Kebab shops, caterers and motorway kitchens roast doner meat on an upright spit and slice it by hand, all day, beside open heat. The work is hot, slice thickness varies with the cook, and trained cutters are scarce. We need a robotic doner slicing machine that roasts the stack, shaves it evenly by itself, and catches the slices and keeps them warm.

We sell through catering-equipment dealers. The machine stands on a greasy kitchen floor under an extraction hood and is washed down every night. One attendant loads it and changes settings. In a power cut the gas still burns, so the meat must then turn by hand. Nothing may restart by itself after a stop.

We are a mid-sized catering-equipment firm with machining, sheet-metal, welding, polishing and wiring shops. Our regular suppliers cover castings, mouldings, forgings, gears, springs, coatings, heat treatment, rubber and electronics.

| Subject | Target or limit |
|---|---|
| Meat stack | up to 620 mm across, 1,160 mm high, 330 kg; straight, or widening upward by up to 6° |
| Heat | fourteen gas burners, about 37 kW together, G1/2 supply |
| Spit speed | up to 6 rpm |
| Slices | 2 to 8 mm, adjustable |
| One full-height cut | 6 s at most |
| Core left uncut | 90 mm across at most |
| Electricity | 230 V single phase, 800 W |
| Height, spit being changed | 2,100 mm |
| Floor space | 1.4 m wide, 1.7 m deep |
| Mass, empty | 300 kg |
| Standards | EN 1672-2 (hygiene), EN 203-1 (gas), EN 60204-1 (electrical) |
| Volume | 150 a year |
| Build cost | €8,000 |

**Design reasoning**

## What a 330 kg stack asks

The stack weighs 330 × 9.81 = 3,240 N. With about 15 kg of spit, the foot carries 3.4 kN. As a cylinder its inertia is ½ × 330 × 0.31² = 15.9 kg m², so reaching 6 rpm (0.63 rad/s) in 0.3 s takes 33 N m.

The cutting edge must travel from outside a 310 mm radius to within 45 mm of the axis, over 1,160 mm of height. I allow 220 N at the knife: about 140 N for the weight of arm and head, the rest for cutting.

## The knife travels, the meat stays

| Choice | Taken | Alternative | Why it loses |
|---|---|---|---|
| Who moves in | column with knife, about 73 kg | spit with meat, 345 kg | 345 N instead of 73 N at 1 m/s², and the top bearing must travel too |
| Knife motion | two straight slides | six-axis arm | an arm with this stroke would take most of €8,000 |
| Burners | on a slide | fixed | the gap to the last meat grows to about 450 mm; sliding keeps it near 230 mm |
| Spit coupling | balls that release | key | the worm gear locks, so nobody could turn the meat in a power cut |
| Shells | folded sheet | pressed or cast | a €30,000 tool set adds €200 to each of the first 150 machines |

The column stands to the left of the spit, the knife in front and the burners behind, so drives and electronics stay out of the V of flames, all but the knife's motor; how hot that gets must be measured.

## A spit that lets go

The spit shaft runs in two 32006 taper bearings. Two 10 mm balls, 17.5 mm off the axis, sit in a hardened groove 1.2 mm deep. The flank angle is arccos(3.8/5) = 40.5°, so under a full stack it releases at 3,385 × 0.0175 × tan 40.5° ≈ 51 N m before friction. That is above the 33 N m of a start and below the drive's 90 N m peak. A lighter stack releases earlier in proportion, but also needs less torque.

With the hub's set screws backed out, a quarter turn of the ball cage lowers both balls by 3 mm. The spit then rests on a centre ball and turns by hand; the effort beside lit burners is to be tested. A cranked post of 60 mm square tube holds a pin over the spit's tip.

## Five driven axes

| Axis | Need | Drive and guide |
|---|---|---|
| Spit | 33 N m, 6 rpm | 4.5 N m stepper, 60:1 worm; 60 N m rated |
| Feed, 340 mm | 73 N to accelerate, plus drag | 16 × 5 ball screw, 300 N rated: 300 × 0.005/(2π × 0.9) = 0.27 N m of the motor's 1.2 |
| Lift, 1,165 mm | 220 N, 350 mm/s | belt, 7:1 gearbox: 220 × 0.0191/7 = 0.6 N m; 77 W of 200; brake |
| Knife, 140 mm | drag of a thin cut, to be tested | 0.8 N m at 1,800 rpm, 150 W: 0.8/0.07 = 11 N at the rim |
| Burner slide, 263 mm | 61 kg × 9.81 × 0.35 = 210 N; about 300 N with the one-sided pull, to be tested | chain and self-locking worm, 300 N rated, 600 N peak |

Feed and lift run on size-20 profile rails. The knife stands 432 mm to the side of the column, so 220 N makes 95 N m. Over blocks 165 mm apart that is 580 N per pair. If the feed jams at its 600 N peak, it twists the carriage by 259 N m, or 2,900 N on each of two rails 90 mm apart. One block's dynamic rating is about 18 kN.

The arm is 40 × 50 × 2 mm tube. At its root, 405 mm from the knife, lifting bends it to 89,100/4,986 = 18 MPa. A 300 N feed push adds 28 MPa. With both drives at their 600 N peaks it is 104 MPa in one corner, about half the steel's yield; fatigue at the welded root is still to be worked out.

Our mill does not take the welded base or column. Their rail seats are therefore cast in epoxy against a ground jig.

## Feeling the meat

A 12 mm gauge bar touches the meat 9 mm below the cutting edge. Its shaft runs through the arm to an angle sensor 557 mm to the left of the spit axis, away from the heat. The feed holds the gauge at 25° of its 45° swing. If the meat pushes harder, the gauge's ears meet fixed pins, so feed force never reaches the sensor.

A knob moves motor, knife and guard together by 10 mm, at 1.25 mm a turn. The knife angle can be set from 15° to 25°; 17° is normal.

## Burners that follow

Fourteen 2.66 kW burners stand in two leaning columns. A hand screw tilts the bank to as much as 8° back, to match a stack that widens upward.

The chain pulls at the right, so the right bushes guide. The left ones float 2 mm to either side. Otherwise the one-sided pull could wedge the carriage, and 100 K of heat would add 637 × 0.000017 × 100 = 1.1 mm between the bars. Acetal serves only to about 100 °C, so after such a rise the bushes need another material, not chosen yet.

## Fat, slices and wash water

The deck falls 3° to the front and drips into a lift-out pan. The pan sits 10 mm deep in a water bath with a 400 W heater. Its covers catch the slices, but end 128 mm before the axis; the last slices fall closer in and need a longer tray, not in the model yet. Whether slices stay warm needs a test. Lip seals close the column's slots, and a belly pan covers the feed rails from below. The cabinet's fan and filter and the column's vents still need covers against the hose.

On plain levelling feet that pan would hang 4.5 mm above the floor, and the saddle would run 8 mm above it. Grease can't be washed out of such a gap. Five bought legs, 38 mm across, therefore raise the machine by 146 mm, which leaves the usual 150 mm to clean under.

Loaded, it must not tip forward. By estimate, stack and spit (345 kg) stand on the spit axis, the column (73 kg) 80 mm before it, the burner carriage (61 kg) 600 mm behind it and the other 100 kg 340 mm behind it. Their common centre lies (61 × 600 + 100 × 340 − 73 × 80)/579 = 112 mm behind the axis, about 1,030 mm up. The feet are 70 mm across, and their front rims stand 89 mm before the axis. So the machine tips only beyond arctan(201/1,030) = 11°, or when pushed 1.6 m up with 579 × 9.81 × 0.201/1.6 = 710 N; to be tested. The sums for sideways and for empty are still missing, and the column stands outside the left front foot.

## Pieces and processes

| Family | Material | Process and what it asks |
|---|---|---|
| Walls, deck, trays, cabinet, burner shell | stainless 304, mostly 1 to 1.5 mm | laser and brake; inside radius equal to thickness |
| Frame, spine, arm, post | 304 tube | sawn, drilled, welded; straight or mitred ends |
| Lugs, cheeks, brackets | 304 plate | laser; holes drilled where they fit |
| Spit housing, shaft, foot | 304 | turned; bearing seats concentric |
| Hub, ball cage, seat, centring pin | stainless 420 | turned, ball tracks milled, hardened |
| Knife | stainless 420 | laser, hardened, ground |
| Saddle | aluminium 6061, 30 mm | routed; block and column seats in one set-up |
| Knife housing | aluminium 6061 | turned |
| Carriage bushes | acetal so far | turned |

Legs, rails, ball screw, belt, chain, motors, drivers, burners, taps and touch screen are bought.

## Leads and stopping

One cable chain follows the saddle and another the lift. The knife and gauge leads pass the column's slot inside the 6 mm left finger, then run through the brace; the knife's lead goes on through the arm. The stop button drops the contactor and the lift brake closes. Restarting needs the reset button. Each gas tap has its own flame-failure valve.

## Building and servicing

Weld the base, fit the spit drive, then the feed and the legs. Build column, arm and head on the bench and bolt them on from above. Bath, deck, cabinet, burner carriage and bank follow, then trays and spit. To change the spit gearmotor, one bolt comes out; the unit drops 59 mm, moves back, rises 118 mm and leaves by the rear hatch.

## Check against the brief

| Target | Verdict |
|---|---|
| Stack | met in size: edge reaches 1,771 mm, stack top is at 1,767 mm; it retreats to 378 mm from the axis. That plates and flange bear 330 kg isn't shown; their bending is to be worked out |
| Heat | met: 14 × 2.66 = 37.2 kW, G1/2 |
| Spit speed | met: 6 rpm |
| Slices | met at 17°: thinnest 0.6 mm on a straight stack, 1.5 mm on a 6° one, thickest about 10 mm; at 25° a straight stack gets only just 8 mm, to be tested |
| Cut time | met: 1,008/350 + 157/100 = 4.5 s, plus ramps; the lowest part runs slowly |
| Core | 75 mm, 78 mm at 25°; about 90 mm in the lowest 40 mm, where the head beam only just passes the smallest plate; to be tested; missed in the lowest 15 mm, where 205 mm stays |
| Electricity | 400 W heater plus an estimated 400 W leave no reserve; the heater must pause during cuts, which is to be programmed and tested |
| Height | met: 2,006 mm; with the pin lifted 40 mm, which frees the spit, 2,046 mm, and 2,069 mm on raised feet. Drawn right out for cleaning, the pin reaches 2,136 mm, or 2,159 mm on raised feet |
| Floor | met: about 1.22 × 1.48 m at the ends of travel |
| Mass | 249 kg rated; adding up estimates gives up to 283 kg; to be weighed |
| Standards | to be tested |
| Volume | not shown: no piece needs its own die or mould, but the shop hours must be added up |
| Cost | not costed, which must be done before release; folded sheet, sawn tube, cast seats and catalogue drives serve it |

Two more points stay open:
- The two larger meat plates must be hooked out as the stack shrinks; whether the attendant may do this is to be asked of the buyer.
- The burner slide has no reserve over its rated force when its bars are dirty, only its peak; it needs a stronger gearmotor.

Four needs are still missed and must be met before release; the model has none of the remedies:
- The last slices fall behind the pan's covers; a longer tray must catch them.
- The cabinet's fan and filter and the column's vents are open to the hose; they need covers.
- About 15 mm of meat stays on the smallest plate, 205 mm across where 90 mm is allowed. What carries the last of the stack must be narrower than 90 mm, so that gauge and knife pass beside it. The flange under the plates is 200 mm across too. To be worked out is a support that carries 330 kg at first, and whose wide part comes out from under the last of the meat.
- The burners burn on after a stop and are shut by hand. Fat on meat that stands still before 37 kW can catch fire, so the stop button must also shut the gas, but a power cut must not. A valve that current holds open would close in a power cut; one that current closes does nothing when its lead is broken. To be worked out is a valve free of both faults, and its link to the button across the moving burner slide.

design.py (build123d, millimetres) builds the pieces and their assembly, and ends with product, the parts list, where each made piece names the folder of its shop programs. Its other words: bodies: what moves as one, the first standing still; joins: how the copies of a body hold; joints: a tree, each at 0 in the pose drawn; stops: copies that meet at the end of a range; couples: gears, screws, belts and cables; followers: pushed along until they touch; springs: their two ends; cables: drawn only; order: each copy with the way it comes from, and how far; show: about six seconds of the product at work; bends: pressed aside as the other moves; yearly: how many are made in a year; spec: the ratings, loads, sizes and flows of such a product; drives: what moves each axis; tools: tool points with their payload. Part 1 of 6:

FILE: design.py
"""Doner slicing robot with fourteen gas burners. The origin lies on the floor under the spit; +y is to the rear. The sizes below count heights from 146 over the floor, and RAISED lifts the whole machine by that."""

from math import acos, atan2, cos, degrees, hypot, pi, radians, sin, tan

from build123d import *


X, Y, Z = Vector(1, 0, 0), Vector(0, 1, 0), Vector(0, 0, 1)
SIDES = (-1, 1)

# ---- Base
BASE_X, BASE_FRONT, BASE_BACK = 350, -110, 670
SKIN = 1.5
INNER = BASE_X - SKIN
SKIRT_Z, SOLE_Z, FRAME_Z = 60, 62, 70  # sole plate and frame
FRAME_TUBE = 40
KEEL_X = (-80, 120)
FOOT_SPOTS = [(x, y) for x in (-295, 295) for y in (-55, 615)] + [(-445, 815)]
FLOOR_Z, LEG_D, LEG_STUD = -146, 38, 20  # the floor lies 150 under the belly pan; the legs' feet stand wound right in, and level the machine by coming out up to 23
DECK_Z, DECK_SLOPE, RIM_Z, CURB_Y, CURB_Z = 240.5, 3, 252, 455, 298
RIB_X, RIB_LENGTH = 147, 545
APRON_SCREWS, LIP_SCREW_X, LIP_Z = [(s * 337, 210) for s in SIDES], (-250, 250), 284
HATCHES = [Plane((BASE_X, 325, 177), Y, X), Plane((-70, BASE_BACK, 177), -X, Y)]  # service hatches, right and rear
HATCH_X, HATCH_Z = 183, 55
HATCH_SCREWS = [(a * (HATCH_X + 7), b * (HATCH_Z + 7)) for a in SIDES for b in SIDES]
BASE_EARTH, DECK_HOLE, SPIT_BEAD, SEALANT = (160, 162), 71, 78, 1.5
DECK_X = INNER - SEALANT - 2 * SKIN
DUCT_Y, DUCT_Z = (604, 656), (120, 220)  # cable way from the cabinet
CORD_GLAND = (230, 90)
PENDANT_CABLE = (110, 170)

# ---- Bath and trays
BATH_FRONT, BATH_Z, BATH_FRONT_Z, BATH_SIDE_Z, BATH_T = -360, 58, 130, 178, 1.2
BATH_BOLT_X, BATH_BOLT_Z, BEARER_X, DRAIN = (-200, 200), 134, 220, (-280, -200)
PAN_RIM_Z, PAN_FRONT = 184, -388
PAN_BACK, PAN_DAM = -128, 10  # the covers end in a rim; behind it the deck drips straight into the pan
PAN_X, PAN_Y, PAN_Z = 345, (-356, -115), 110  # the pan nests in the bath, 10 deep in the water, which is filled to 10 under the bath's front rim
PAN_BACK_Z, PAN_LIFT = 162, 22  # lifted over the bath's front rim, its rear wall passes under the deck's drip edge
PAN_COVER_X, PAN_PIN_X, PAN_PIN_Y = 173, 80, -379  # pins on the pan's front lip locate the covers and the tray
PAN_PINS = [(a * PAN_COVER_X + b * PAN_PIN_X, PAN_PIN_Y) for a in SIDES for b in SIDES]
HEATER_X, HEATER_Y, HEATER_Z, HEATER_RIM_Z = 154, (-353, -190), 25, BATH_Z - 1.6
HEATER_POSTS, HEATER_CABLE, BATH_EARTH = [(s * (HEATER_X - 11), sum(HEATER_Y) / 2) for s in SIDES], (20, 39), (130, -310)
DRAIN_SOCKET = 11

# ---- Spit
BRIDGE_Z, BRIDGE_T, FLANGE_T, HOUSING_D = 164, 10, 10, 68
HOUSING_Z = BRIDGE_Z + BRIDGE_T
SHAFT_Z, SPIT_BEARING_Z, KEY_Z, KEY_LENGTH = 100, (185, 222), 128, 40
SPIT_JOURNAL, SPIT_BORE = 30.02, 54.97  # m6 and N7 for bearings 32006
GEAR_Z, WORM_X, GEAR_RATIO = 111, 50, 60
GEAR_TOP, GEAR_HUB_Z = GEAR_Z + 46, (GEAR_Z - 45, GEAR_Z + 45)
TORQUE_ARM_T, TORQUE_STOP, SHAFT_WASHER_T = 6, (0, 100), 6  # the gearmotor hangs on the shaft by one bolt, and its arm floats on the head of a screw under the bridge
GEAR_WAY = [Z * -59, Y * 180, Z * 118, Y * 600]  # with that bolt out, it drops into the sole's slot, and leaves by the rear hatch
GEAR_BOLTS, HOUSING_BOLTS = ([(42.5 * cos(radians(a)), 42.5 * sin(radians(a))) for a in range(first, 360, 90)] for first in (45, 0))
HUB_Z, HUB_TOP, HUB_PIN_Z, HUB_SCREW_Z, BALL_R = 254, 282, 262, 276, 17.5
STUB_TOP, HUB_BORE, SPIT_CLIP_Z = 270, 25.04, SPIT_BEARING_Z[1] + 17.5
HUB_SCREW_AXIS = Plane((0, 0, HUB_SCREW_Z), Z, Y - X)  # off the tracks of the drive balls
DRIVE_BALL, CENTRE_BALL, TRACK_DEPTH = 10, 8, (1, 4)  # each track falls over a quarter turn, at 7 degrees
GROOVE_DEPTH = 1.2
BALL_Z, CENTRE_Z, CONE_SEAT = HUB_TOP + DRIVE_BALL / 2 - TRACK_DEPTH[0], HUB_TOP + 8, 118
DIMPLE_Z = CENTRE_Z + CENTRE_BALL / 2 + 0.2
TOMMY_Z, TOMMY_HOLE = HUB_TOP + 3, 4.5  # a 4 mm pin through the foot into the cap lets the spit turn the cap back
SEAT_Z, SEAT_PINS = (BALL_Z + DRIVE_BALL / 2 - GROOVE_DEPTH, 301), [(0, s * 19) for s in SIDES]
SEAT_PIN_DEPTH = 6  # blind, so that the drive balls run round on an unbroken face
FOOT_Z, PLATE_Z, PLATE_T, SPIT_BAR, SPIT_TOP = 281, 452, 3, 20, 1688
PLATE_D = (450, 325, 205)  # the two larger are hooked out in turn, as the stack is cut down to their rims, so that the head passes beside the plate
SPIT_FLANGE_D, SPIT_FLANGE_T, SPIT_SPIGOT = 200, 6, 50  # under the plates, and within the smallest

# ---- Feed
FEED_RANGE = (-10, 330)
FEED_RAIL_X, FEED_BLOCK_Y = (-275, -115), (25, 180)
RAIL_PITCH, RAIL_WIDTH, BLOCK_LENGTH, BLOCK_WIDTH, BLOCK_HEIGHT = 60, 20, 78, 44, 30  # HGR20 rail with HGH20CA blocks
BLOCK_HOLES = [(a, b) for a in (-16, 16) for b in (-18, 18)]
CASSETTE = 11  # an oil cassette on each feed block's inner end, in place of a grease nipple
BED = 1.5  # the weldments are too large for the mill, so the seats of rails and bearings are cast in epoxy against a ground jig after welding
FEED_RAIL_Y, FEED_RAIL_Z = (FEED_BLOCK_Y[0] - BLOCK_LENGTH / 2 + FEED_RANGE[0], FEED_BLOCK_Y[1] + BLOCK_LENGTH / 2 + FEED_RANGE[1]), SOLE_Z - BED
FEED_RAIL_HOLES = [16.5 + k * RAIL_PITCH for k in range(10)]
SADDLE_Z, SADDLE_TOP, SADDLE_Y, SADDLE_RIGHT = 8, 38, (-12, 217), -90
BLOCK_SEAT_Z, COLUMN_SEAT_Z, BLOCK_SCREW_Z, BRACKET_SCREW_Z, COUNTERBORE = FEED_RAIL_Z - BLOCK_HEIGHT, SADDLE_TOP - 1, 20.5, 15, 11
BLOCK_SEATS = [(FEED_RAIL_X[0] - BLOCK_WIDTH / 2, FEED_RAIL_X[0] + BLOCK_WIDTH / 2 + 1), (FEED_RAIL_X[1] - BLOCK_WIDTH / 2 - 1, SADDLE_RIGHT)]
BLOCK_SCREWS = [(x + a, y + b) for x in FEED_RAIL_X for y in FEED_BLOCK_Y for a, b in BLOCK_HOLES]
CHANNEL_X, CHANNEL_Y, CHANNEL_Z, CHANNEL_R = (-480, -165), (72, 104), 29, 7  # the cables' way along the saddle
CHANNEL_DRAINS = [(x, sum(CHANNEL_Y) / 2) for x in (-465, -335)]
SCREW_X, SCREW_Z, SCREW_LEAD = -195, FRAME_Z + BED + 25, 5
FLOATING_Y, FIXED_Y, NUT_Y, COUPLING_Y, FEED_MOTOR_Y = -10, 452.5, 48, 494, 518
NUT_BOLTS = [(19 * cos(radians(a)), 19 * sin(radians(a))) for a in (45, 135, 225, 315)]
BRACKET_SCREWS = [(SCREW_X + s * 15, NUT_Y + 6) for s in SIDES]
SUPPORT_SCREWS, SUPPORT_Z = [(SCREW_X + s * 23, y) for y in (FLOATING_Y, FIXED_Y - 6.5, FIXED_Y + 6.5) for s in SIDES], SCREW_Z + 7.5
FEED_PLATE_SCREWS = [(SCREW_X + s * 41, FEED_MOTOR_Y - 5) for s in SIDES]
CARRIER_H, CARRIER_END, CARRIER_SCREW, CARRIER_TAB = 15, 22, 28, 2.5  # cable chains: height, and the end link's length, screw and tab
FEED_CARRIER_X, FEED_CARRIER_Y, FEED_CARRIER_W, FEED_CARRIER_R = -140, (180, NUT_Y + 6 - CARRIER_SCREW), 38, 48  # y: the mouths of its fixed and its moving end
NEMA23 = [(a * 23.57, b * 23.57) for a in SIDES for b in SIDES]
BUFFER_R, BUFFER_H = 10, 24
FEED_BUFFERS = [(FEED_RAIL_X[1], FEED_RAIL_Y[0] - BUFFER_R), (FEED_RAIL_X[1], FEED_RAIL_Y[1] + BUFFER_R)]
FEED_SWITCHES, FEED_SWITCH_REACH = [(-243, SADDLE_Y[0] - 6), (-243, SADDLE_Y[1] + FEED_RANGE[1] - 2)], SOLE_Z - SADDLE_TOP - 1
BELLY_X, BELLY_FRONT, BELLY_BACK, BELLY_Z, BELLY_T = (-305, -84), (-26, -52), 575, 4.5, 1.2  # a pan under rails and screw; its front runs aslant, between a foot and a buffer
BELLY_SCREWS, BELLY_TAB = [(BELLY_X[1] + 10, y) for y in (0, 260, 520)] + [(-255, -42), (-255, BELLY_BACK + 10)], (144, 179)
SPLASH_Z = SADDLE_TOP + 4  # the left wall's skirt comes down over the saddle

# ---- Column, in a frame at the middle of its front face
COLUMN_AT = Vector(-432, -92, 0)
COLUMN = Pos(COLUMN_AT)
COLUMN_X, COLUMN_DEPTH, BULGE_DEPTH, BULGE_Z = 77, 226, 290, (1490, 1550)
COLUMN_IN = COLUMN_X - SKIN
COLUMN_Z, COLUMN_TOP, CAP_T = COLUMN_SEAT_Z + 10, 1665, 5
COLUMN_BOLTS, COLUMN_PINS = [(s * 60, v) for s in SIDES for v in (30, 135)], [(-30, 30), (-60, 210)]  # the first pin stands in a hole, the second in a slot
COLUMN_BED_Z, COLUMN_BED_V = COLUMN_SEAT_Z - BED, 156  # the foot's seat is cast in the jig of the lift's rails, square to them
SIDE_SCREW_V, SHELL_SCREW_Z = (60, 155, 190), COLUMN_SEAT_Z + 5
CAP_SCREWS = [(s * 65, v) for s in SIDES for v in (36, 150, 262)]
CAP_REAR_SCREWS = [(s * 34, 280) for s in SIDES]
SLOT_IN, SLOT_OUT, LIP_DEPTH, SEAL_Z = 20, 35.5, 12, (COLUMN_Z, 1540)
RECEIVER_Z, RECEIVER_CABLE_Z, COLUMN_HOOD_Z = (1554, 1578), 1640, (1550, 1643)
LIP_SCREWS, BAR_SCREW = [(s * (SLOT_OUT + 4), -LIP_DEPTH / 2) for s in SIDES], (0, 10 - LIP_DEPTH)
SPINE_V, SPINE_W, SPINE_D, SPINE_WALL, SPINE_TOP = 58, 120, 60, 3, 1576
LIFT_RANGE = (-1145, 20)  # the lift's rails, belt, motor and cable chain
LIFT_RAIL_U, LIFT_RAIL_V, LIFT_BLOCK_Z = 45, SPINE_V - BED, (1320, 1485)
LIFT_RAIL_Z = (LIFT_BLOCK_Z[0] - BLOCK_LENGTH / 2 + LIFT_RANGE[0], LIFT_BLOCK_Z[1] + BLOCK_LENGTH / 2 + LIFT_RANGE[1])
LIFT_RAIL_HOLES = [44 + 2 * k * RAIL_PITCH for k in range(12)]  # it is screwed at every second hole, and the others are left off
LIFT_BUFFER_Z = (LIFT_RAIL_Z[0] - BUFFER_R, LIFT_RAIL_Z[1] + BUFFER_R)
LIFT_SCREW_Z = [LIFT_RAIL_Z[0] + z for z in LIFT_RAIL_HOLES] + list(LIFT_BUFFER_Z)
LIFT_SWITCHES, LIFT_SWITCH_REACH, JUNCTION_Z = [(-6, 300), (0, 1520)], 29.5, (455, 545)  # the carriage covers the low switch from 20 before the shield can meet a meat plate
SWITCH_D, LIFT_SWITCH_D = 12, 8  # the lift's low switch stands between the belt's teeth and the belt clamp
JUNCTION_SCREWS = [(0, JUNCTION_Z[0] + 15), (0, JUNCTION_Z[1] - 15)]
CARRIAGE_U, CARRIAGE_V, CARRIAGE_T = 68, LIFT_RAIL_V - BLOCK_HEIGHT, 8
CARRIAGE_Z = (LIFT_BLOCK_Z[0] - 32, LIFT_BLOCK_Z[1] + 32)
CARRIAGE_SCREWS = [(s * (LIFT_RAIL_U + a), z + b) for s in SIDES for z, far in zip(LIFT_BLOCK_Z, (-18, 18)) for a, b in BLOCK_HOLES if a > 0 or b == far]
LIFT_CARRIER_V, LIFT_CARRIER_Z, LIFT_CARRIER_W = 173, (770, 1330), 23  # z: the mouths of its fixed and its moving end
PULLEY_Z, IDLER_Z, PULLEY_TEETH, BELT_PITCH, BELT_WIDTH, BELT_V = 1616, 86, 24, 5, 25, 43  # a belt of 636 teeth
PULLEY_R = PULLEY_TEETH * BELT_PITCH / (2 * pi)
BELT_IN, BELT_OUT = PULLEY_R - 0.57, PULLEY_R + 1.2  # HTD 5M: the pitch line lies 0.57 over the pulley's tips
LIFT_RATIO, LIFT_PLATE_V = 7, SPINE_V + SPINE_WALL
LIFT_BOLTS = [(35 * cos(radians(a)), 35 * sin(radians(a))) for a in (45, 135, 225, 315)]
PLATE_SCREWS = [(s * 15, LIFT_PLATE_V + 4) for s in SIDES]
CLAMP_Z, CLAMP_SCREWS = 1402, [(10, -17), (10, 17)]
FINGER_T, NECK_Z, HEAD_CABLE_Z = 6, (1342, 1420), 1385
FINGER_U = (SLOT_IN + SLOT_OUT + FINGER_T) / 2
BRACE, BRACE_SLOPE, BRACE_FOOT = 50, 34, (-97, 1451)
BRACKET = [(-17, 1489), *[(BRACE_FOOT[0] + s * sin(radians(BRACE_SLOPE)), BRACE_FOOT[1] + s * cos(radians(BRACE_SLOPE))) for s in (36, -36)], (-25, 1332), (-17, 1332)]

# ---- Arm
ARM_FRONT, ARM_D, ARM_H, ARM_TOP, ARM_WALL = -397, 40, 50, 1615, 2
ARM_Y, ARM_Z = ARM_FRONT + ARM_D / 2, ARM_TOP - ARM_H / 2
CORNER_X, CORNER_H, ARM_END = (-539, -405), 80, -140
BEAM_FRONT, BEAM_X, CHEEK_T = -465, (-160, 122), 6
BEAM_CABLE_Z = 1597
GAUGE_Y, GAUGE_Z, GAUGE_RANGE, GAUGE_X = -380, 1582, 45, (-127, 116)
PIVOT = (GAUGE_Y, GAUGE_Z)
GAUGE_D, GAUGE_R, GAUGE_LEAN, EAR_T = 12, 15, 42, 3  # a round bar that trails above its pivot, and feels the meat 9 under the cutting edge
GAUGE_WORK = 25  # the feed holds it pressed back so far, with 5 to go each way; the thinnest slice is then 0.6 on a cylinder, and 1.8 on a cone of 8 degrees
GAUGE_AXIS = (GAUGE_Y + GAUGE_R * cos(radians(GAUGE_LEAN)), GAUGE_Z + GAUGE_R * sin(radians(GAUGE_LEAN)))
TAIL_R, CRANK_TILT = 22, 150  # the ears' tails come against two pins, which then take the feed's force
GAUGE_STOP = tuple(Vector(PIVOT) + Vector(TAIL_R - 2, GAUGE_D / 2 + 3).rotate(Axis.Z, GAUGE_LEAN + GAUGE_RANGE))[:2]
CRANK_R, SPRING_R, LEVER_HALF = 18, 26, 4.5  # the gauge's shaft and reader
READER_X, READER_Y, READER_Z = CORNER_X[0] - 6, (-414, -318), (1549, 1631)
SPRING_POST, SPRING_WIRE, SPRING_D, SPRING_FREE = (GAUGE_Y - SPRING_R, 1624), 0.7, 7, 29
SHAFT_END, CRANK_X, LEVER_X, SENSOR_GAP = READER_X - 10, ARM_END + 7, READER_X - 8.2, 1.5  # the shaft has end play at the lever, and the sensor faces a magnet in its end
READER_STOP = (GAUGE_Y - 16, GAUGE_Z + LEVER_HALF + 2)
HALL_SCREWS, READER_CABLE = [(GAUGE_Y + 22, GAUGE_Z + s * 7) for s in SIDES], (-385, 1606)
READER_SCREW, CORNER_SCREWS = (READER_X + 3, 1588), [(x, ARM_FRONT + 8) for x in (-533, -521)]
SHIELD_X, SHIELD_T = 130, 1.2
SHIELD_SPLAY, SHIELD_REACH = 3, 102  # the tall ear splays out, clear of a full cone
SHIELD_PEGS, KEYHOLE = [(s * 90, BEAM_FRONT + ARM_D / 2) for s in SIDES], 7  # the shield slides to the left under their heads, in keyholes

# ---- Knife head, in a frame at the blade's centre with y along the spindle
KNIFE_AT, KNIFE_SLOPE, KNIFE_D, KNIFE_T = Vector(0, -388, 1672), 17, 140, 2
ANGLE_PIVOT, ANGLE_RANGE, ANGLE_ARM, ANGLE_WAY = (-477, 1601), (-2, 8), 30, 192  # the slope is set from 15 to 25 degrees, about pins level with the cutting edge
ANGLE_CLAMP = (ANGLE_PIVOT[0] + ANGLE_ARM * cos(radians(ANGLE_WAY)), ANGLE_PIVOT[1] + ANGLE_ARM * sin(radians(ANGLE_WAY)))
HEAD_LUG_Z, HEAD_LUG_T = (1587, 1610), 8
HEAD = Pos(KNIFE_AT) * Rot(KNIFE_SLOPE, 0, 0)
KNIFE_WAY = Vector(0, cos(radians(KNIFE_SLOPE)), sin(radians(KNIFE_SLOPE)))
KNIFE_UP = X.cross(KNIFE_WAY)
COVER_X, COVER_W, COVER_T = 48, (-187, -15), 1.2
BOX_X, BOX_T, BOX_FLOOR, BOX_START = COVER_X - COVER_T, 3, -65, -162
BOX_IN = BOX_X - BOX_T
COVER_SCREWS = [(-140, -17), (-38, -17)]
ROD_X, ROD_S, ROD_D, ROD_W, BULKHEAD_W = 34, -18, 12, (-164, -64), (-153, -73)  # the rods stand in sockets of the motor flange
RODS, ROD_SOCKET = [(s * ROD_X, ROD_S) for s in SIDES], ROD_D + 0.04
THICKNESS_S, THICKNESS_TRAVEL, THICKNESS_PITCH, THICKNESS_THREAD = -8, 10, 1.25, (-171, -153)
THRUST_W, KNOB_SCREW_W, HOUSING_W, MOTOR_W = -176, -194, (-60, -14), -66
HEAD_BOLTS = [(22 * cos(radians(a)), 22 * sin(radians(a))) for a in (45, 135, 225, 315)]
SPINDLE_BEARING_W, SPINDLE_SCREW_W, DRIVE_PIN_R = (-46, -28), -53, 11.5
DRIVE_PINS = {3: (DRIVE_PIN_R, 0), 2.5: (0, DRIVE_PIN_R)}  # of two sizes, so that the blade fits one way round only
GUARD_X, THUMB_AT, GUARD_FOLD, GUARD_RELIEF = 73, (-1, 45), -2, 14
GUARD_HOOK = (-4, -21)  # a slot in each of the guard's cheeks hooks over a screw
DEFLECTOR_X, DEFLECTOR_S, DEFLECTOR_GAP, DEFLECTOR_T = 56, -35, 0.8, 1.2  # behind the blade

# ---- Burner carriage
SLIDE_RANGE = (-13, 250)
BAR_X, BAR_Z, BAR_D, BAR_FRONT, BAR_BACK = (-261, 376), 326, 20, (287, 81), 848
GUIDE_X, GUIDE_Z = BASE_X + 20, 272
TABLE_X, TABLE_Y, TABLE_Z, TABLE_T = (-287, 402), (540, 832), 381, 3
LUG_Y = (TABLE_Y[0], TABLE_Y[1] - 6)
LUG_SLOT, BUSH_FLOAT = 28.3, 2  # the right bar, beside the chain, guides; the left bushes only carry, and float to either side
TABLE_TUBE_Y, TABLE_SCREW_X, TABLE_TUBE_X = (636, 741, 808), (-258, 373), (TABLE_X[0] + 10, TABLE_X[1] - TABLE_T - 6)
TABLE_SCREWS, SKIRT_SCREWS = [(x, y) for y in TABLE_TUBE_Y[:2] for x in TABLE_SCREW_X], [(708, 370), (725, 370), (715, 355)]
EAR_SCREWS, EAR_Y = [(354, 531), (357, 854)], (522, 866)
CHAIN_W, CHAIN_PLATES, CLAMP_SPACER = 13.5, 10.8, 6  # chain 06B, over its pins and over its outer plates
CHAIN_X, CHAIN_Z, SPROCKET_Y, CHAIN_PITCH, SPROCKET_TEETH, CHAIN_LINKS = TABLE_X[1] + CLAMP_SPACER - CHAIN_W / 2, 208, 770, 9.525, 12, 54
CLAMP_X = CHAIN_X + CHAIN_W / 2
SPROCKET_R = CHAIN_PITCH / (2 * sin(pi / SPROCKET_TEETH))
CHAIN_IDLER_Y = SPROCKET_Y - CHAIN_LINKS * CHAIN_PITCH
CHAIN_CLAMP_Y, SLIDE_RATIO, SLIDE_WORM = 700, 180, (318, CHAIN_Z - 28)
CHAIN_CLAMP_SCREWS, SPROCKET_SCREW_Z, SPROCKET_KEY_Z = [(s * 14, 270) for s in SIDES], -11, (-16, 2)
CHAIN_PINS = [(s * CHAIN_PITCH / 2, CHAIN_Z + SPROCKET_R) for s in SIDES]
SLIDE_BOLTS = [(SPROCKET_Y + a, CHAIN_Z + b) for a, b in ((-26, 24), (26, 24), (-26, -24), (26, -24))]
IDLER_SCREW_Y = (CHAIN_IDLER_Y - 16, CHAIN_IDLER_Y + 16)
SLIDE_SWITCH_Y, GUIDE_CABLE_Y = (300, 836), 635
CHAIN_GUARD_Y, GUARD_SCREW_Y = (752, 820), (792, 812)

# ---- Burner bank, in a frame at the foot of the V
BANK_LEAN = 1
BANK = Pos(0, 548, 400) * Rot(-BANK_LEAN, 0, 0)
BANK_H, BANK_FLOOR, BANK_T, BANK_LEFT, BANK_BACK = 1225, 3, 1.2, -270, 130
V_ANGLE, V_GAP, FRAME_W, FRAME_H, FRAME_D = 30, 19, 232, 168, 24
BURNER_ROWS, BURNER_PITCH, FIRST_BURNER = 7, 170, 118
V_ALONG, V_DEEP = Vector(cos(radians(V_ANGLE)), -sin(radians(V_ANGLE))), Vector(sin(radians(V_ANGLE)), cos(radians(V_ANGLE)))
V_IN = Vector(V_GAP, 0)
V_OUT, V_MID = V_IN + V_ALONG * FRAME_W, V_IN + V_ALONG * FRAME_W / 2
KNOB_FACE = (Vector(299, -60), Vector(364, 36))
KNOB_ALONG = (KNOB_FACE[1] - KNOB_FACE[0]).normalized()
KNOB_OUT = KNOB_ALONG.cross(Z)
KNOB_PANEL = Plane((KNOB_FACE[0] + KNOB_FACE[1]) / 2, KNOB_ALONG, KNOB_OUT)
KNOB_PITCH, KNOB_ROW, FIRST_KNOB, KNOB_TURN, KNOB_SET = 122.5, 29, (206, 249), 160, 55
KNOB_SPOTS = [(s * KNOB_ROW, z + k * KNOB_PITCH) for s, z in zip(SIDES, FIRST_KNOB) for k in range(BURNER_ROWS)]
HANDLE_SPOTS = [(-26, 42), (-26, 136)]
KNOB_GAP, TAP_PUSH = 6, 4
MANIFOLD, MANIFOLD_WALL, MANIFOLD_DEPTH, PLUG_H, INLET_Z, TEST_Z = 25, 2, 40, 20, 90, 150
TAP_REACH, TAP_GASKET = KNOB_ROW - MANIFOLD / 2, 1.2  # the gasket, 1.5 thick, is squeezed by a fifth
MANIFOLD_AT = KNOB_PANEL.origin - KNOB_OUT * MANIFOLD_DEPTH
PIPE_START, PIPE_KNEE = (MANIFOLD_AT - KNOB_OUT * (MANIFOLD / 2 + run) + Z * INLET_Z for run in (0, 70))
PIPE_END, PIPE_D, PIPE_WALL, PIPE_BEND = Vector(PIPE_KNEE.X, BANK_BACK + 10, INLET_Z), 17.2, 2.3, 40
INLET_SCREWS = [(PIPE_END.X + s * 25, INLET_Z) for s in SIDES]
GUARD_WIRE, GUARD_RUNS, GUARD_PITCH, GUARD_Y = 3, 8, 20, 4
BURNER_SCREWS = [(s * 100, 40) for s in SIDES]
FAT_SHIFT, FAT_SCREWS = 12, [(-60, 12), (60, 12)]
WING_PIVOTS, WING_STOPS = ([(s * x, -124) for s in SIDES] for x in (197, 236))
BACK_X = (BANK_LEFT + 17, KNOB_FACE[1].X - 17)
CORNER_BAR_X = (BANK_LEFT + BANK_T + 12.5, KNOB_FACE[1].X - BANK_T - 12.5)
BACK_BOLT_Z, BACK_PLATE_H, REAR_COVER_H = (30, 240), 268, 475
REAR_COVER_Z = (BACK_PLATE_H + 3, BACK_PLATE_H + 4 + REAR_COVER_H)
REAR_SCREW_Z = (40, REAR_COVER_H - 40)
TILT_Y, TILT_Z, TILT_RIB_X, TILT_RANGE = 180, (30, 235), (-225, 280), (-2, 7)
TILT_PIVOT, TILT_CLAMP = ((BANK * Pos(0, TILT_Y, z)).position for z in TILT_Z)
TILT_TAIL, JACK, JACK_BALL, JACK_LENGTH, JACK_PITCH = 278, (TILT_RIB_X[1] + 2.5, 814), 4, 70, 1.5  # a hand screw holds the right rib's tail down, and sets the tilt
JACK_NUT_Y, JACK_NUT_Z = (776, 828), (455, 467)


def jack_height(tilt):
    """Of the centre of the screw's ball end, which stands on the tail 8 above the pivot."""
    lean = radians(BANK_LEAN + tilt)
    return TILT_PIVOT.Z + (8 + JACK_BALL) / cos(lean) - (JACK[1] - TILT_PIVOT.Y) * tan(lean)


JACK_Z, JACK_RANGE = jack_height(0), [(jack_height(0) - jack_height(tilt)) * 360 / JACK_PITCH for tilt in TILT_RANGE]

# ---- Top post
POST, POST_X, POST_Y, POST_TOP, POST_NOSE, POST_KNEE, POST_FOOT = 60, -320, 620, 1802, 25, 255, 440
POST_STUDS = [(POST_X + s * 15, y) for s in SIDES for y in (45, 105)]
LINK_Z, SLEEVE_Z, WING_SCREW_Z, PIN_Z, HEIGHT = POST_TOP + 8, (1780, 1843), 1791, 1717, 1860
PIN_R, POST_PLATE_H, LEG_Y, LEG_TOP = 8.9, 86, BASE_BACK + POST / 2, 970  # the leg behind the post
POST_PLATE_Z, POST_BOLT_X, POST_BOLT_Z = (450, 880), -385, (12, 73)

# ---- Cabinet
CABINET_X, CABINET_Y, CABINET_TOP, DOOR_X = (-552, -352), (590, 850), 1133, (-579, -538)
CABINET_MID = sum(CABINET_Y) / 2
CABINET_BOLTS = [(x, y) for x in (-505, -385) for y in (680, 780)]
PANEL_X, PANEL_Z = CABINET_X[1] - 10, (240, 1110)
PANEL_SPOTS = [(CABINET_MID + s * 105, z) for s in SIDES for z in (255, 1095)]
DIN_Z, DIN_SCREW_Y = (330, 520, 700, 860), (CABINET_MID - 108, CABINET_MID + 108)
BOARD_SIZE, BOARD_Z = (160, 100), 1020
LIFT_BUS_AT = (60, 4)  # the plug of the lift driver's RS-485 lead
BOARD_HOLES = [(a * 74, b * 44) for a in SIDES for b in SIDES]
VENT_Z, VENT_HOLES = (260, 980), [(a * 52.5, b * 52.5) for a in SIDES for b in SIDES]  # 120 mm fan
CABINET_EARTH, DOOR_EARTH = (-480, 230), (780, 420)
DOOR_SCREW_X, DOOR_SCREW_Z = -545, (160, 600, 1040)
DOOR_TABS = [(CABINET_Y[0] + SKIN + 4, z) for z in DOOR_SCREW_Z[::2]]

# ---- Pendant, in a frame at the middle of the hood's mouth
PENDANT_TURN = 34
PENDANT = Pos(553, -153, 0) * Rot(0, 0, PENDANT_TURN)
HOOD_MOUTH, HOOD_BACK, HOOD_DEPTH, HOOD_Z = 99, 80, 100, (106, 418)
PENDANT_X, PENDANT_FACE, PENDANT_Z = 66, 25, (123, 386)
SCREEN_Z, STOP_Z = 288, 168
RESET_AT = (-38, 58)  # under the box
STEM_X, STEM_W, STEM_D, STEM_Z, PENDANT_ARM_Z = -23, 40, 20, (66, 300), 97
SCREEN_SCREWS = [(a * 46, SCREEN_Z + b * 69) for a in SIDES for b in SIDES]
PENDANT_SCREWS = [(x, z) for x in (-52, 52) for z in (PENDANT_Z[0] - 10, PENDANT_Z[1] + 10)]
PENDANT_ARM = PENDANT * Pos(STEM_X, HOOD_DEPTH + STEM_D, PENDANT_ARM_Z)
HOOD_CABLE = (22, PENDANT_CABLE[1])
PLUG, COIL_AT, COIL_R = Pos(470, -345, FLOOR_Z) * Rot(0, 0, -24), Vector(269, -333, FLOOR_Z), 80

PITCH = {3: 0.5, 4: 0.7, 5: 0.8, 6: 1, 8: 1.25, 10: 1.5, 12: 1.75}
CLEAR = {3: 3.4, 4: 4.5, 5: 5.5, 6: 6.6, 8: 9, 10: 11}
PILOT = 3.3  # for a 4.2 tapping screw


# ======== Features


def level(z):
    return Plane.XY.offset(z)


def side(x):
    """The plane at x; sketches on it are (y, z), and it faces +x."""
    return Plane.YZ.offset(x)


def front(y):
    """The plane at y; sketches on it are (x, z), and it faces -y."""
    return Plane.XZ.offset(-y)


def facing(at, way, across=None):
    """A place with its z along way."""
    return Plane(at, across or (X if abs(Vector(way).X) < 0.5 else Y), way).location


def outline(points):
    """A face through corners (x, y), or (x, y, radius) where they are round."""
    corners, edges, ends = [Vector(p[0], p[1]) for p in map(tuple, points)], [], []
    for k, corner in enumerate(corners):
        radius = points[k][2] if isinstance(points[k], tuple) and len(points[k]) > 2 else 0
        back, on = (corners[k - 1] - corner).normalized(), (corners[(k + 1) % len(corners)] - corner).normalized()
        half = radians(back.get_angle(on)) / 2
        ends.append((corner + back * radius / tan(half), corner + on * radius / tan(half)))
        if radius:
            edges.append(Edge.make_three_point_arc(ends[-1][0], corner + (back + on).normalized() * radius * (1 / sin(half) - 1), ends[-1][1]))
    edges += [Edge.make_line(a[1], b[0]) for a, b in zip(ends, ends[1:] + ends[:1]) if (a[1] - b[0]).length > 1e-6]
    return Face(Wire(edges))


def oblong(x, y, radius=0):
    return [(x[0], y[0], radius), (x[1], y[0], radius), (x[1], y[1], radius), (x[0], y[1], radius)]


def strip(path, t):
    """The section of a sheet that lies left of path, bent at each corner over a radius of t."""
    path = [Vector(p) for p in path]
    ways = [(b - a).normalized() for a, b in zip(path, path[1:])]
    near, far = [], []
    for p, before, after in zip(path, ways[:1] + ways, ways + ways[-1:]):
        turn = before.cross(after).Z
        q = p + Z.cross(before + after) * t / (1 + before.dot(after))
        near.append((p.X, p.Y, 0 if abs(turn) < 1e-9 else 2 * t if turn > 0 else t))
        far.append((q.X, q.Y, 0 if abs(turn) < 1e-9 else t if turn > 0 else 2 * t))
    return near + far[::-1]


def plate(plane, points, t, mode=Mode.ADD):
    """Extrudes an outline by t from the plane."""
    extrude(plane * outline(points), t, dir=plane.z_dir, mode=mode)


def window(plane, points, t):
    plate(plane, points, t, Mode.SUBTRACT)


def block(x, y, z, mode=Mode.ADD):
    plate(level(z[0]), oblong(x, y), z[1] - z[0], mode)


def bosses(plane, spots, d, height, mode=Mode.ADD):
    add([Solid.make_cylinder(d / 2, height, Plane(plane.from_local_coords(tuple(s)[:2]), plane.x_dir, plane.z_dir)) for s in spots], mode=mode)


def holes(plane, spots, d, depth):
    bosses(plane, spots, d, depth, Mode.SUBTRACT)


def blind(plane, spots, d, depth):
    """Tapped holes: the thread, and three pitches of its core hole below."""
    holes(plane, spots, d, depth)
    holes(plane, spots, round(d - PITCH[d], 1), depth + 3 * PITCH[d])


def back(plane):
    """The same plane with the same x, facing the other way."""
    return Plane(plane.origin, plane.x_dir, -plane.z_dir)


def turned(profile, axis=Plane.XY, mode=Mode.ADD):
    """Revolves an outline (radius, height) about the plane's normal."""
    revolve(Plane(axis.origin, axis.x_dir, -axis.y_dir) * outline(profile), Axis(axis.origin, axis.z_dir), mode=mode)


def flange(plane, a, b, angle, flat, t, wider=0):
    """Folds a flange from the edge a to b of a sheet on the plane, over a radius of t; the flange lies left of that edge.
    flat is its length, or its outline with x along the edge. Returns the flange's own plane."""
    a, b, up = plane.from_local_coords(a), plane.from_local_coords(b), plane.z_dir
    along, length = (b - a).normalized(), (b - a).length
    hinge = Axis(a + up * (2 * t if angle > 0 else -t), along if angle > 0 else -along)
    revolve(Face(Wire.make_polygon([a, b, b + up * t, a + up * t])), hinge, abs(angle))
    folded = Plane(hinge.position + (a - hinge.position).rotate(Axis((0, 0, 0), hinge.direction), abs(angle)), along, up.rotate(Axis((0, 0, 0), hinge.direction), abs(angle)))
    plate(folded, flat if isinstance(flat, list) else oblong((-wider, length + wider), (0, flat)), t)
    return folded


def rim(x, y):
    """The four edges of a rectangle, for flanges: +y, +x, -y, -x."""
    corners = [(x[0], y[1]), (x[1], y[1]), (x[1], y[0]), (x[0], y[0])]
    return list(zip(corners, corners[1:] + corners[:1]))


def tray(plane, x, y, height, t):
    """A box folded up from the plane to these outside sizes, with 0.2 of gap at the corners. Returns its walls' planes."""
    x, y = (x[0] + 2 * t, x[1] - 2 * t), (y[0] + 2 * t, y[1] - 2 * t)
    plate(plane, oblong(x, y), t)
    return [flange(plane, a, b, 90, height - 2 * t, t, t - 0.2) for a, b in rim(x, y)]


def tube(w, h, wall, z):
    """Rectangular tube along z."""
    plate(level(z[0]), oblong((-w / 2, w / 2), (-h / 2, h / 2), wall), z[1] - z[0])
    window(level(z[0]), oblong((wall - w / 2, w / 2 - wall), (wall - h / 2, h / 2 - wall)), z[1] - z[0])


def mitre(z, angle, keep):
    """A saw cut through the axis at z, which rises toward +x by angle."""
    split(bisect_by=Plane((0, 0, z), Y, (-sin(radians(angle)), 0, cos(radians(angle)))), keep=keep)


def hexagon(across):
    return [(across / 2 / cos(pi / 6) * cos(k * pi / 3), across / 2 / cos(pi / 6) * sin(k * pi / 3)) for k in range(6)]


def ring(bore, outside, width):
    with BuildPart() as part:
        turned(oblong((bore / 2, outside / 2), (0, width)))
    return part.part


def plain_tube(w, h, wall, length):
    with BuildPart() as part:
        tube(w, h, wall, (0, length))
    return part.part


def flat_piece(plane, points, t, spots=(), d=0):
    """A cut plate with holes of one size."""
    with BuildPart() as part:
        plate(plane, points, t)
        if spots:
            holes(plane, spots, d, t)
    return part.part


# ======== Standard parts


def shank(d, length):
    return [(0, -length), (d / 2 - 0.4, -length), (d / 2, 0.4 - length), (d / 2, 0)]


def cap_screw(d, length):
    """ISO 4762."""
    head, key = {3: (5.5, 2.5), 4: (7, 3), 5: (8.5, 4), 6: (10, 5), 8: (13, 6), 10: (16, 8)}[d]
    with BuildPart() as part:
        turned(shank(d, length) + [(head / 2, 0), (head / 2, 0.9 * d), (0.45 * head, d), (0, d)])
        window(level(0.45 * d), hexagon(key), d)
    return part.part


def hex_screw(d, length):
    """ISO 4017."""
    across, height = {10: (16, 6.4)}[d]
    with BuildPart() as part:
        turned(shank(d, length) + [(0, 0)])
        plate(Plane.XY, hexagon(across), height)
    return part.part


def button_screw(d, length):
    """ISO 7380."""
    head, key = {3: (5.7, 2), 4: (7.6, 2.5), 5: (9.5, 3), 6: (10.5, 4), 8: (14, 5)}[d]
    with BuildPart() as part:
        turned(shank(d, length) + [(head / 2, 0), (head / 2, 0.08 * d), (0.45 * head, 0.22 * d), (0.66 * key, 0.55 * d), (0, 0.55 * d)])
        window(level(0.2 * d), hexagon(key), d)
    return part.part


def tapping_screw(d, length):
    with BuildPart() as part:
        turned([(0, -length), (0.4, -length), (d / 2, 3.4 - length), (d / 2, 0), (4, 0), (4, 2), (2.6, 3.4), (0, 3.4)])
    return part.part


def set_screw(d, length):
    """ISO 4026, and threaded rod."""
    with BuildPart() as part:
        turned(shank(d, length) + [(0, 0)])
    return part.part


def nut(d):
    """ISO 4032."""
    across, height = {4: (7, 3.2), 5: (8, 4.7), 6: (10, 5.2), 8: (13, 6.8), 12: (18, 10.8)}[d]
    return flat_piece(Plane.XY, hexagon(across), height, [(0, 0)], d)


def make_dome_nut():
    with BuildPart() as part:
        plate(Plane.XY, hexagon(13), 6.4)
        turned([(0, 6.4), (6.15, 6.4), (6.15, 16, 6.1), (0, 16)])
        holes(Plane.XY, [(0, 0)], 8, 9.6)
    return part.part


def clinch_nut(d):
    hole, outside, height = {4: (5.4, 7.9, 2), 5: (6.4, 8.7, 2), 6: (8.7, 11, 4)}[d]
    with BuildPart() as part:
        turned([(d / 2, -0.9), (hole / 2, -0.9), (hole / 2, 0), (outside / 2, 0), (outside / 2, height), (d / 2, height)])
    return part.part


def rivet_nut(d, hole, length):
    """Its reduced head is left off."""
    with BuildPart() as part:
        turned(oblong((d / 2, hole / 2 + 0.02), (-length, 0)))
    return part.part


def spring_pin(d, length):
    """ISO 8750, coiled, as fitted; free, it is 0.3 larger than its hole."""
    return ring(d / 2, d + 0.04, length)


def parallel_key(size, seat, z):
    """DIN 6885 B, along z, with its underside at x = seat."""
    return flat_piece(level(z[0]), oblong((seat, seat + size), (-size / 2, size / 2)), z[1] - z[0])


def edge_trim(w, h, radius, wall):
    """It lines a cable way."""
    with BuildPart() as part:
        plate(level(-7), oblong((-w / 2 - 0.1, w / 2 + 0.1), (-h / 2 - 0.1, h / 2 + 0.1), radius), 7)
        plate(Plane.XY, oblong((-w / 2 - 1, w / 2 + 1), (-h / 2 - 1, h / 2 + 1), radius), 1)
        window(level(-7), oblong((wall - w / 2, w / 2 - wall), (wall - h / 2, h / 2 - wall), radius - wall), 8)
    return part.part


def dowel(d, length):
    with BuildPart() as part:
        turned([(0, 0), (0.4 * d, 0), (d / 2, 0.1 * d), (d / 2, length - 0.1 * d), (0.4 * d, length), (0, length)])
    return part.part


def magnet(d, t):
    with BuildPart() as part:
        bosses(Plane.XY, [(0, 0)], d, t)
    return part.part


def ball(d):
    with BuildPart() as part:
        Sphere(d / 2)
    return part.part


def make_gland():
    with BuildPart() as part:
        turned([(0, -8), (8, -8), (8, 0), (7.6, 0), (7.6, 5.5), (10.6, 5.5), (10.6, 19), (7.6, 25), (0, 25)])
        plate(Plane.XY, hexagon(19), 3.5)
        holes(level(-8), [(0, 0)], 9, 33)
    return part.part


def cable_bush(d, length=6):
    with BuildPart() as part:
        turned([(d / 2 - 1.5, -length), (d / 2 - 0.5, -length), (d / 2 + 0.02, 1 - length), (d / 2 + 0.02, 0), (d / 2 + 1.5, 0), (d / 2 + 1.5, 1.5), (d / 2 - 1.5, 1.5)])
    return part.part


def liner(bore, collar):
    """Flanged polymer bearing, 6 long, with a wall of 1."""
    r = bore / 2
    with BuildPart() as part:
        turned([(r + 0.03, -6), (r + 1.02, -6), (r + 1.02, 0), (collar / 2, 0), (collar / 2, 1), (r + 0.03, 1)])
    return part.part


def switch(ahead, behind, d=SWITCH_D):
    """Inductive switch, M12 x 1 or M8 x 1, with its face so far ahead of the wall that it is screwed into."""
    with BuildPart() as part:
        turned([(0, -behind), (d / 2, -behind), (d / 2, ahead), (0, ahead)])
        plate(Plane.XY, hexagon({8: 13, 12: 17}[d]), 4)
    return part.part


def rail(length, spots):
    """HGR20 along x, standing on z = 0."""
    with BuildPart() as part:
        half = [(10, 0), (10, 8), (8, 10), (8, 12), (10, 14), (10, 17.5)]
        plate(side(0), half + [(-y, z) for y, z in half[::-1]], length)
        holes(Plane.XY, [(x, 0) for x in spots], 6, 18)
        holes(level(9), [(x, 0) for x in spots], 9.5, 9)
    return part.part


def rail_seat(length, spots):
    """The cast bed of a rail, with a shoulder that sets it straight."""
    half = RAIL_WIDTH / 2
    with BuildPart() as part:
        plate(side(0), [(-half, -BED), (half + 2, -BED), (half + 2, 3), (half, 3), (half, 0), (-half, 0)], length)
        holes(level(-BED), [(x, 0) for x in spots], 6, BED)
    return part.part


def carrier_screws(width):
    return [(s * (width / 2 - 4), CARRIER_SCREW) for s in SIDES]


def carrier_end(width):
    """The end link of a cable chain, 10 high inside, from its mouth along y; the cables are tied on its tab."""
    with BuildPart() as part:
        block((-width / 2, width / 2), (0, CARRIER_END), (0, CARRIER_H))
        block((4 - width / 2, width / 2 - 4), (0, CARRIER_END), (CARRIER_TAB, CARRIER_H - CARRIER_TAB), Mode.SUBTRACT)
        block((-width / 2, width / 2), (CARRIER_END, CARRIER_SCREW + 6), (0, CARRIER_TAB))
        holes(Plane.XY, carrier_screws(width), CLEAR[3], CARRIER_TAB)
    return part.part


def rail_block(cassette=0):
    with BuildPart() as part:
        half = [(10.05, 17.55), (10.05, 13.98), (8.05, 11.98), (8.05, 10.02), (10.05, 8.02), (10.05, 4.6), (22, 4.6), (22, BLOCK_HEIGHT)]
        plate(side(-BLOCK_LENGTH / 2), half + [(-y, z) for y, z in half[::-1]], BLOCK_LENGTH + cassette)
        for x in ((-BLOCK_LENGTH / 2, 13 - BLOCK_LENGTH / 2), (BLOCK_LENGTH / 2 - 13, BLOCK_LENGTH / 2 + cassette)):
            block(x, (-22, 22), (BLOCK_HEIGHT - 1, BLOCK_HEIGHT), Mode.SUBTRACT)
        holes(level(BLOCK_HEIGHT - 6), [(b, a) for a, b in BLOCK_HOLES], 5, 6)
    return part.part

# ======== Base


def make_sole_plate():
    sole = level(SOLE_Z)
    with BuildPart() as part:
        plate(sole, [(-INNER, BASE_FRONT + SKIN), (INNER, BASE_FRONT + SKIN, 2), (INNER, BASE_BACK), (-284, BASE_BACK, 4), (-284, BAR_BACK + 2, 4),
                     (-536, BAR_BACK + 2, 4), (-536, CABINET_Y[0] + 2, 4), (-INNER, CABINET_Y[0] + 2)], 8)
        window(sole, oblong((-58, 98), (-64, 612), 10), 8)
        window(sole, oblong((150, 284), (130, 595), 15), 8)
        window(sole, oblong((150, 270), (-40, 62), 15), 8)
        window(sole, oblong((-515, -375), (610, 662), 15), 8)
        window(sole, oblong((-485, -405), (680, 785), 15), 8)
        window(sole, oblong((SCREW_X - 28, SCREW_X + 31), (20, 434), 6), 8)
        window(sole, oblong((SCREW_X - 34, SCREW_X + 34), (500, 622), 4), 8)
        holes(sole, FOOT_SPOTS, 13, 8)
        holes(sole, [(x, FEED_RAIL_Y[0] + y) for x in FEED_RAIL_X for y in FEED_RAIL_HOLES], 5, 8)
        holes(sole, FEED_BUFFERS + FEED_PLATE_SCREWS + BELLY_SCREWS, 5, 8)
        holes(sole, [(FEED_CARRIER_X + x, FEED_CARRIER_Y[0] + y) for x, y in carrier_screws(FEED_CARRIER_W)], 3, 8)
        holes(sole, SUPPORT_SCREWS + CABINET_BOLTS, 6, 8)
        holes(sole, FEED_SWITCHES, 12, 8)
        holes(sole, [CORD_GLAND], 16, 8)
    return part.part


def make_side_tube():
    return plain_tube(FRAME_TUBE, FRAME_TUBE, 2, BASE_BACK - BASE_FRONT - 2 * SKIN - 4)


def make_cross_tube():
    return plain_tube(FRAME_TUBE, FRAME_TUBE, 2, 2 * (INNER - FRAME_TUBE))


def make_keel_tube():
    return plain_tube(FRAME_TUBE, FRAME_TUBE, 2, BASE_BACK - BASE_FRONT - 2 * (SKIN + FRAME_TUBE))


def make_bridge_post():
    return plain_tube(FRAME_TUBE, 80, 2, BRIDGE_Z - FRAME_Z - FRAME_TUBE)


def make_spit_bridge():
    face, left, right, tip = level(BRIDGE_Z), KEEL_X[0] - FRAME_TUBE / 2, KEEL_X[1] + FRAME_TUBE / 2, TORQUE_STOP[1] + 16
    with BuildPart() as part:
        plate(face, [(left, -55, 10), (right, -55, 10), (right, 55, 10), (45, 55, 10), (16, tip, 12), (-16, tip, 12), (-45, 55, 10), (left, 55, 10)], BRIDGE_T)
        holes(face, [(0, 0)], 52.4, BRIDGE_T)
        holes(face, HOUSING_BOLTS + [TORQUE_STOP], 8, BRIDGE_T)
        holes(face, GEAR_BOLTS, 16, BRIDGE_T)  # the heads of the torque arm's screws stand free in these
    return part.part


def hatch(plane):
    window(plane, oblong((-HATCH_X, HATCH_X), (-HATCH_Z, HATCH_Z), 15), -SKIN)
    holes(plane.offset(-SKIN), HATCH_SCREWS, PILOT, SKIN)


def make_hatch_cover():
    x, z = HATCH_X + 15, HATCH_Z + 15
    return flat_piece(Plane.XY, oblong((-x, x), (-z, z), 5), 1, HATCH_SCREWS, CLEAR[4])


def wall_top(front_z, back_z):
    """Trims a wall to the deck's slope and the rear curb."""
    curb = RIM_Z + (CURB_Y - BASE_FRONT) * tan(radians(DECK_SLOPE))
    window(side(-BASE_X), [(BASE_FRONT, front_z), (BASE_FRONT + 7, front_z), (BASE_FRONT + 7, RIM_Z), (CURB_Y + 30, curb), (CURB_Y + 48, CURB_Z), (BASE_BACK - 7, CURB_Z),
                           (BASE_BACK - 7, back_z), (BASE_BACK + 1, back_z), (BASE_BACK + 1, 320), (BASE_FRONT, 320)], 2 * BASE_X)


def make_right_wall():
    """The right wall and the front wall."""
    with BuildPart() as part:
        plate(level(SKIRT_Z), strip([(-BASE_X, BASE_FRONT), (BASE_X, BASE_FRONT), (BASE_X, BASE_BACK)], SKIN), CURB_Z - SKIRT_Z)
        wall_top(233, CURB_Z - 4)
        hatch(HATCHES[0])
        holes(front(BASE_FRONT + SKIN), APRON_SCREWS, PILOT, SKIN)
        holes(front(BASE_FRONT + SKIN), [(x, BATH_BOLT_Z) for x in BATH_BOLT_X], 8.7, SKIN)
        holes(side(INNER), [PENDANT_CABLE, (GUIDE_CABLE_Y, GUIDE_Z)], 16, SKIN)
    return part.part


def make_left_wall():
    """The left wall and the rear wall."""
    with BuildPart() as part:
        plate(level(FRAME_Z), strip([(INNER, BASE_BACK), (-BASE_X, BASE_BACK), (-BASE_X, BASE_FRONT + SKIN)], SKIN), CURB_Z - FRAME_Z)
        plate(side(-BASE_X), [(BASE_FRONT + SKIN, FRAME_Z), (BASE_FRONT + SKIN, SKIRT_Z), (BELLY_FRONT[1], SKIRT_Z), (BELLY_FRONT[0], SPLASH_Z, 5), (CABINET_Y[0], SPLASH_Z, 5), (CABINET_Y[0], FRAME_Z)], SKIN)
        wall_top(233, CURB_Z - 4)
        window(side(-BASE_X), oblong(DUCT_Y, DUCT_Z, 10), SKIN)
        window(front(BASE_BACK), [(SLIDE_WORM[0] - 31, SLIDE_WORM[1] - 31, 12), (BASE_X, SLIDE_WORM[1] - 31), (BASE_X, SLIDE_WORM[1] + 31), (SLIDE_WORM[0] - 31, SLIDE_WORM[1] + 31, 12)], SKIN)
        hatch(HATCHES[1])
        holes(front(BASE_BACK), [(x, LIP_Z) for x in LIP_SCREW_X], PILOT, SKIN)
        holes(front(BASE_BACK), [BASE_EARTH], 6, SKIN)
    return part.part


DECK = Plane((0, 0, DECK_Z), X, (0, -sin(radians(DECK_SLOPE)), cos(radians(DECK_SLOPE))))
POST_WAY = oblong((BAR_X[0] - 15 - SEALANT, BAR_X[0] + 15 + SEALANT), [y / cos(radians(DECK_SLOPE)) for y in (BAR_FRONT[0] - 12 - SEALANT, BAR_FRONT[0] + SEALANT)])


def make_deck():
    t, half = SKIN, DECK_X
    start = (BASE_FRONT + t - t * sin(radians(DECK_SLOPE))) / cos(radians(DECK_SLOPE))
    with BuildPart() as part:
        plate(DECK, oblong((-half, half), (start, CURB_Y)), t)
        rear, _, fore, _ = rim((-half, half), (start, CURB_Y))
        _, right, _, left = rim((-half, half), (start + 6, CURB_Y - 6))
        for a, b in (left, right):
            flange(DECK, a, b, 90, 14, t)
        apron = flange(DECK, *fore, DECK_SLOPE - 90, 37, t)
        flange(apron, (0, 37), (2 * half, 37), 45, [(0, 0), (2 * half, 0), (2 * half - 9, 12), (9, 12)], t)  # it gathers the fat of the whole width into the pan
        riser = flange(DECK, *rear, 90 - DECK_SLOPE, 9, t)
        ledge = flange(riser, (0, 9), (2 * half, 9), -90, 30, t)
        rise = (CURB_Z - t - ledge.origin.Z) / sin(pi / 4) - 3 * t * tan(pi / 8)
        ramp = flange(ledge, (0, 30), (2 * half, 30), 45, rise, t)
        reach = BASE_BACK - t - ramp.from_local_coords((0, rise)).Y - t * sin(pi / 4)
        curb = flange(ramp, (0, rise), (2 * half, rise), -45, reach, t)
        flange(curb, (62, reach), (2 * half, reach), -90, 19, t)
        holes(DECK, [(0, 0)], DECK_HOLE, t)
        window(DECK, POST_WAY, t)
        holes(front(apron.origin.Y), APRON_SCREWS, CLEAR[4], t)
        holes(front(BASE_BACK + t), [(x, LIP_Z) for x in LIP_SCREW_X], CLEAR[4], t)
    return part.part


def side_sealant(s):
    """It fills the joint between the deck and the wall on side s from end to end, and the open front corner."""
    deck, edge, wall = make_deck(), s * DECK_X, s * INNER
    with BuildPart() as part:
        extrude([face for face in deck.faces().filter_by(Plane.YZ) if abs(face.center().X - edge) < 0.01 and face.center().Y > 0], INNER - DECK_X)
        plate(DECK, oblong((wall - s * SEALANT, wall), (BASE_FRONT + 5, CURB_Y)), 14)
        plate(DECK, oblong((edge, wall), (CURB_Y - 6, CURB_Y)), 14)
        plate(level(228), [(edge, BASE_FRONT + SKIN), (wall, BASE_FRONT + SKIN, SKIN), (wall, BASE_FRONT + 7.5), (edge, BASE_FRONT + 7.5)], 21)
        add(deck, mode=Mode.SUBTRACT)
    return part.part


def make_left_sealant():
    return side_sealant(-1)


def make_right_sealant():
    return side_sealant(1)


def make_spit_sealant():
    with BuildPart() as part:
        turned([(0, 0), (DECK_HOLE / 2, 0), (DECK_HOLE / 2, SKIN), (SPIT_BEAD / 2, SKIN), (HOUSING_D / 2 - 1, SKIN + 6), (0, SKIN + 6)], DECK)
        holes(level(DECK_Z - 10), [(0, 0)], HOUSING_D, 20)
    return part.part


def make_post_sealant():
    with BuildPart() as part:
        plate(DECK, POST_WAY, SKIN)
        block((BAR_X[0] - 15, BAR_X[0] + 15), (BAR_FRONT[0] - 12, BAR_FRONT[0]), (FRAME_Z, BAR_Z), Mode.SUBTRACT)
    return part.part


def make_deck_rib():
    with BuildPart() as part:
        block((-7.5, 7.5), (-6, 6), (-10, RIB_LENGTH))
        mitre(0, 25, Keep.TOP)
    return part.part


def make_foot():
    with BuildPart() as part:
        turned([(0, 0), (34, 0), (35, 3), (34, 6), (12, 24), (0, 24)])
    return part.part
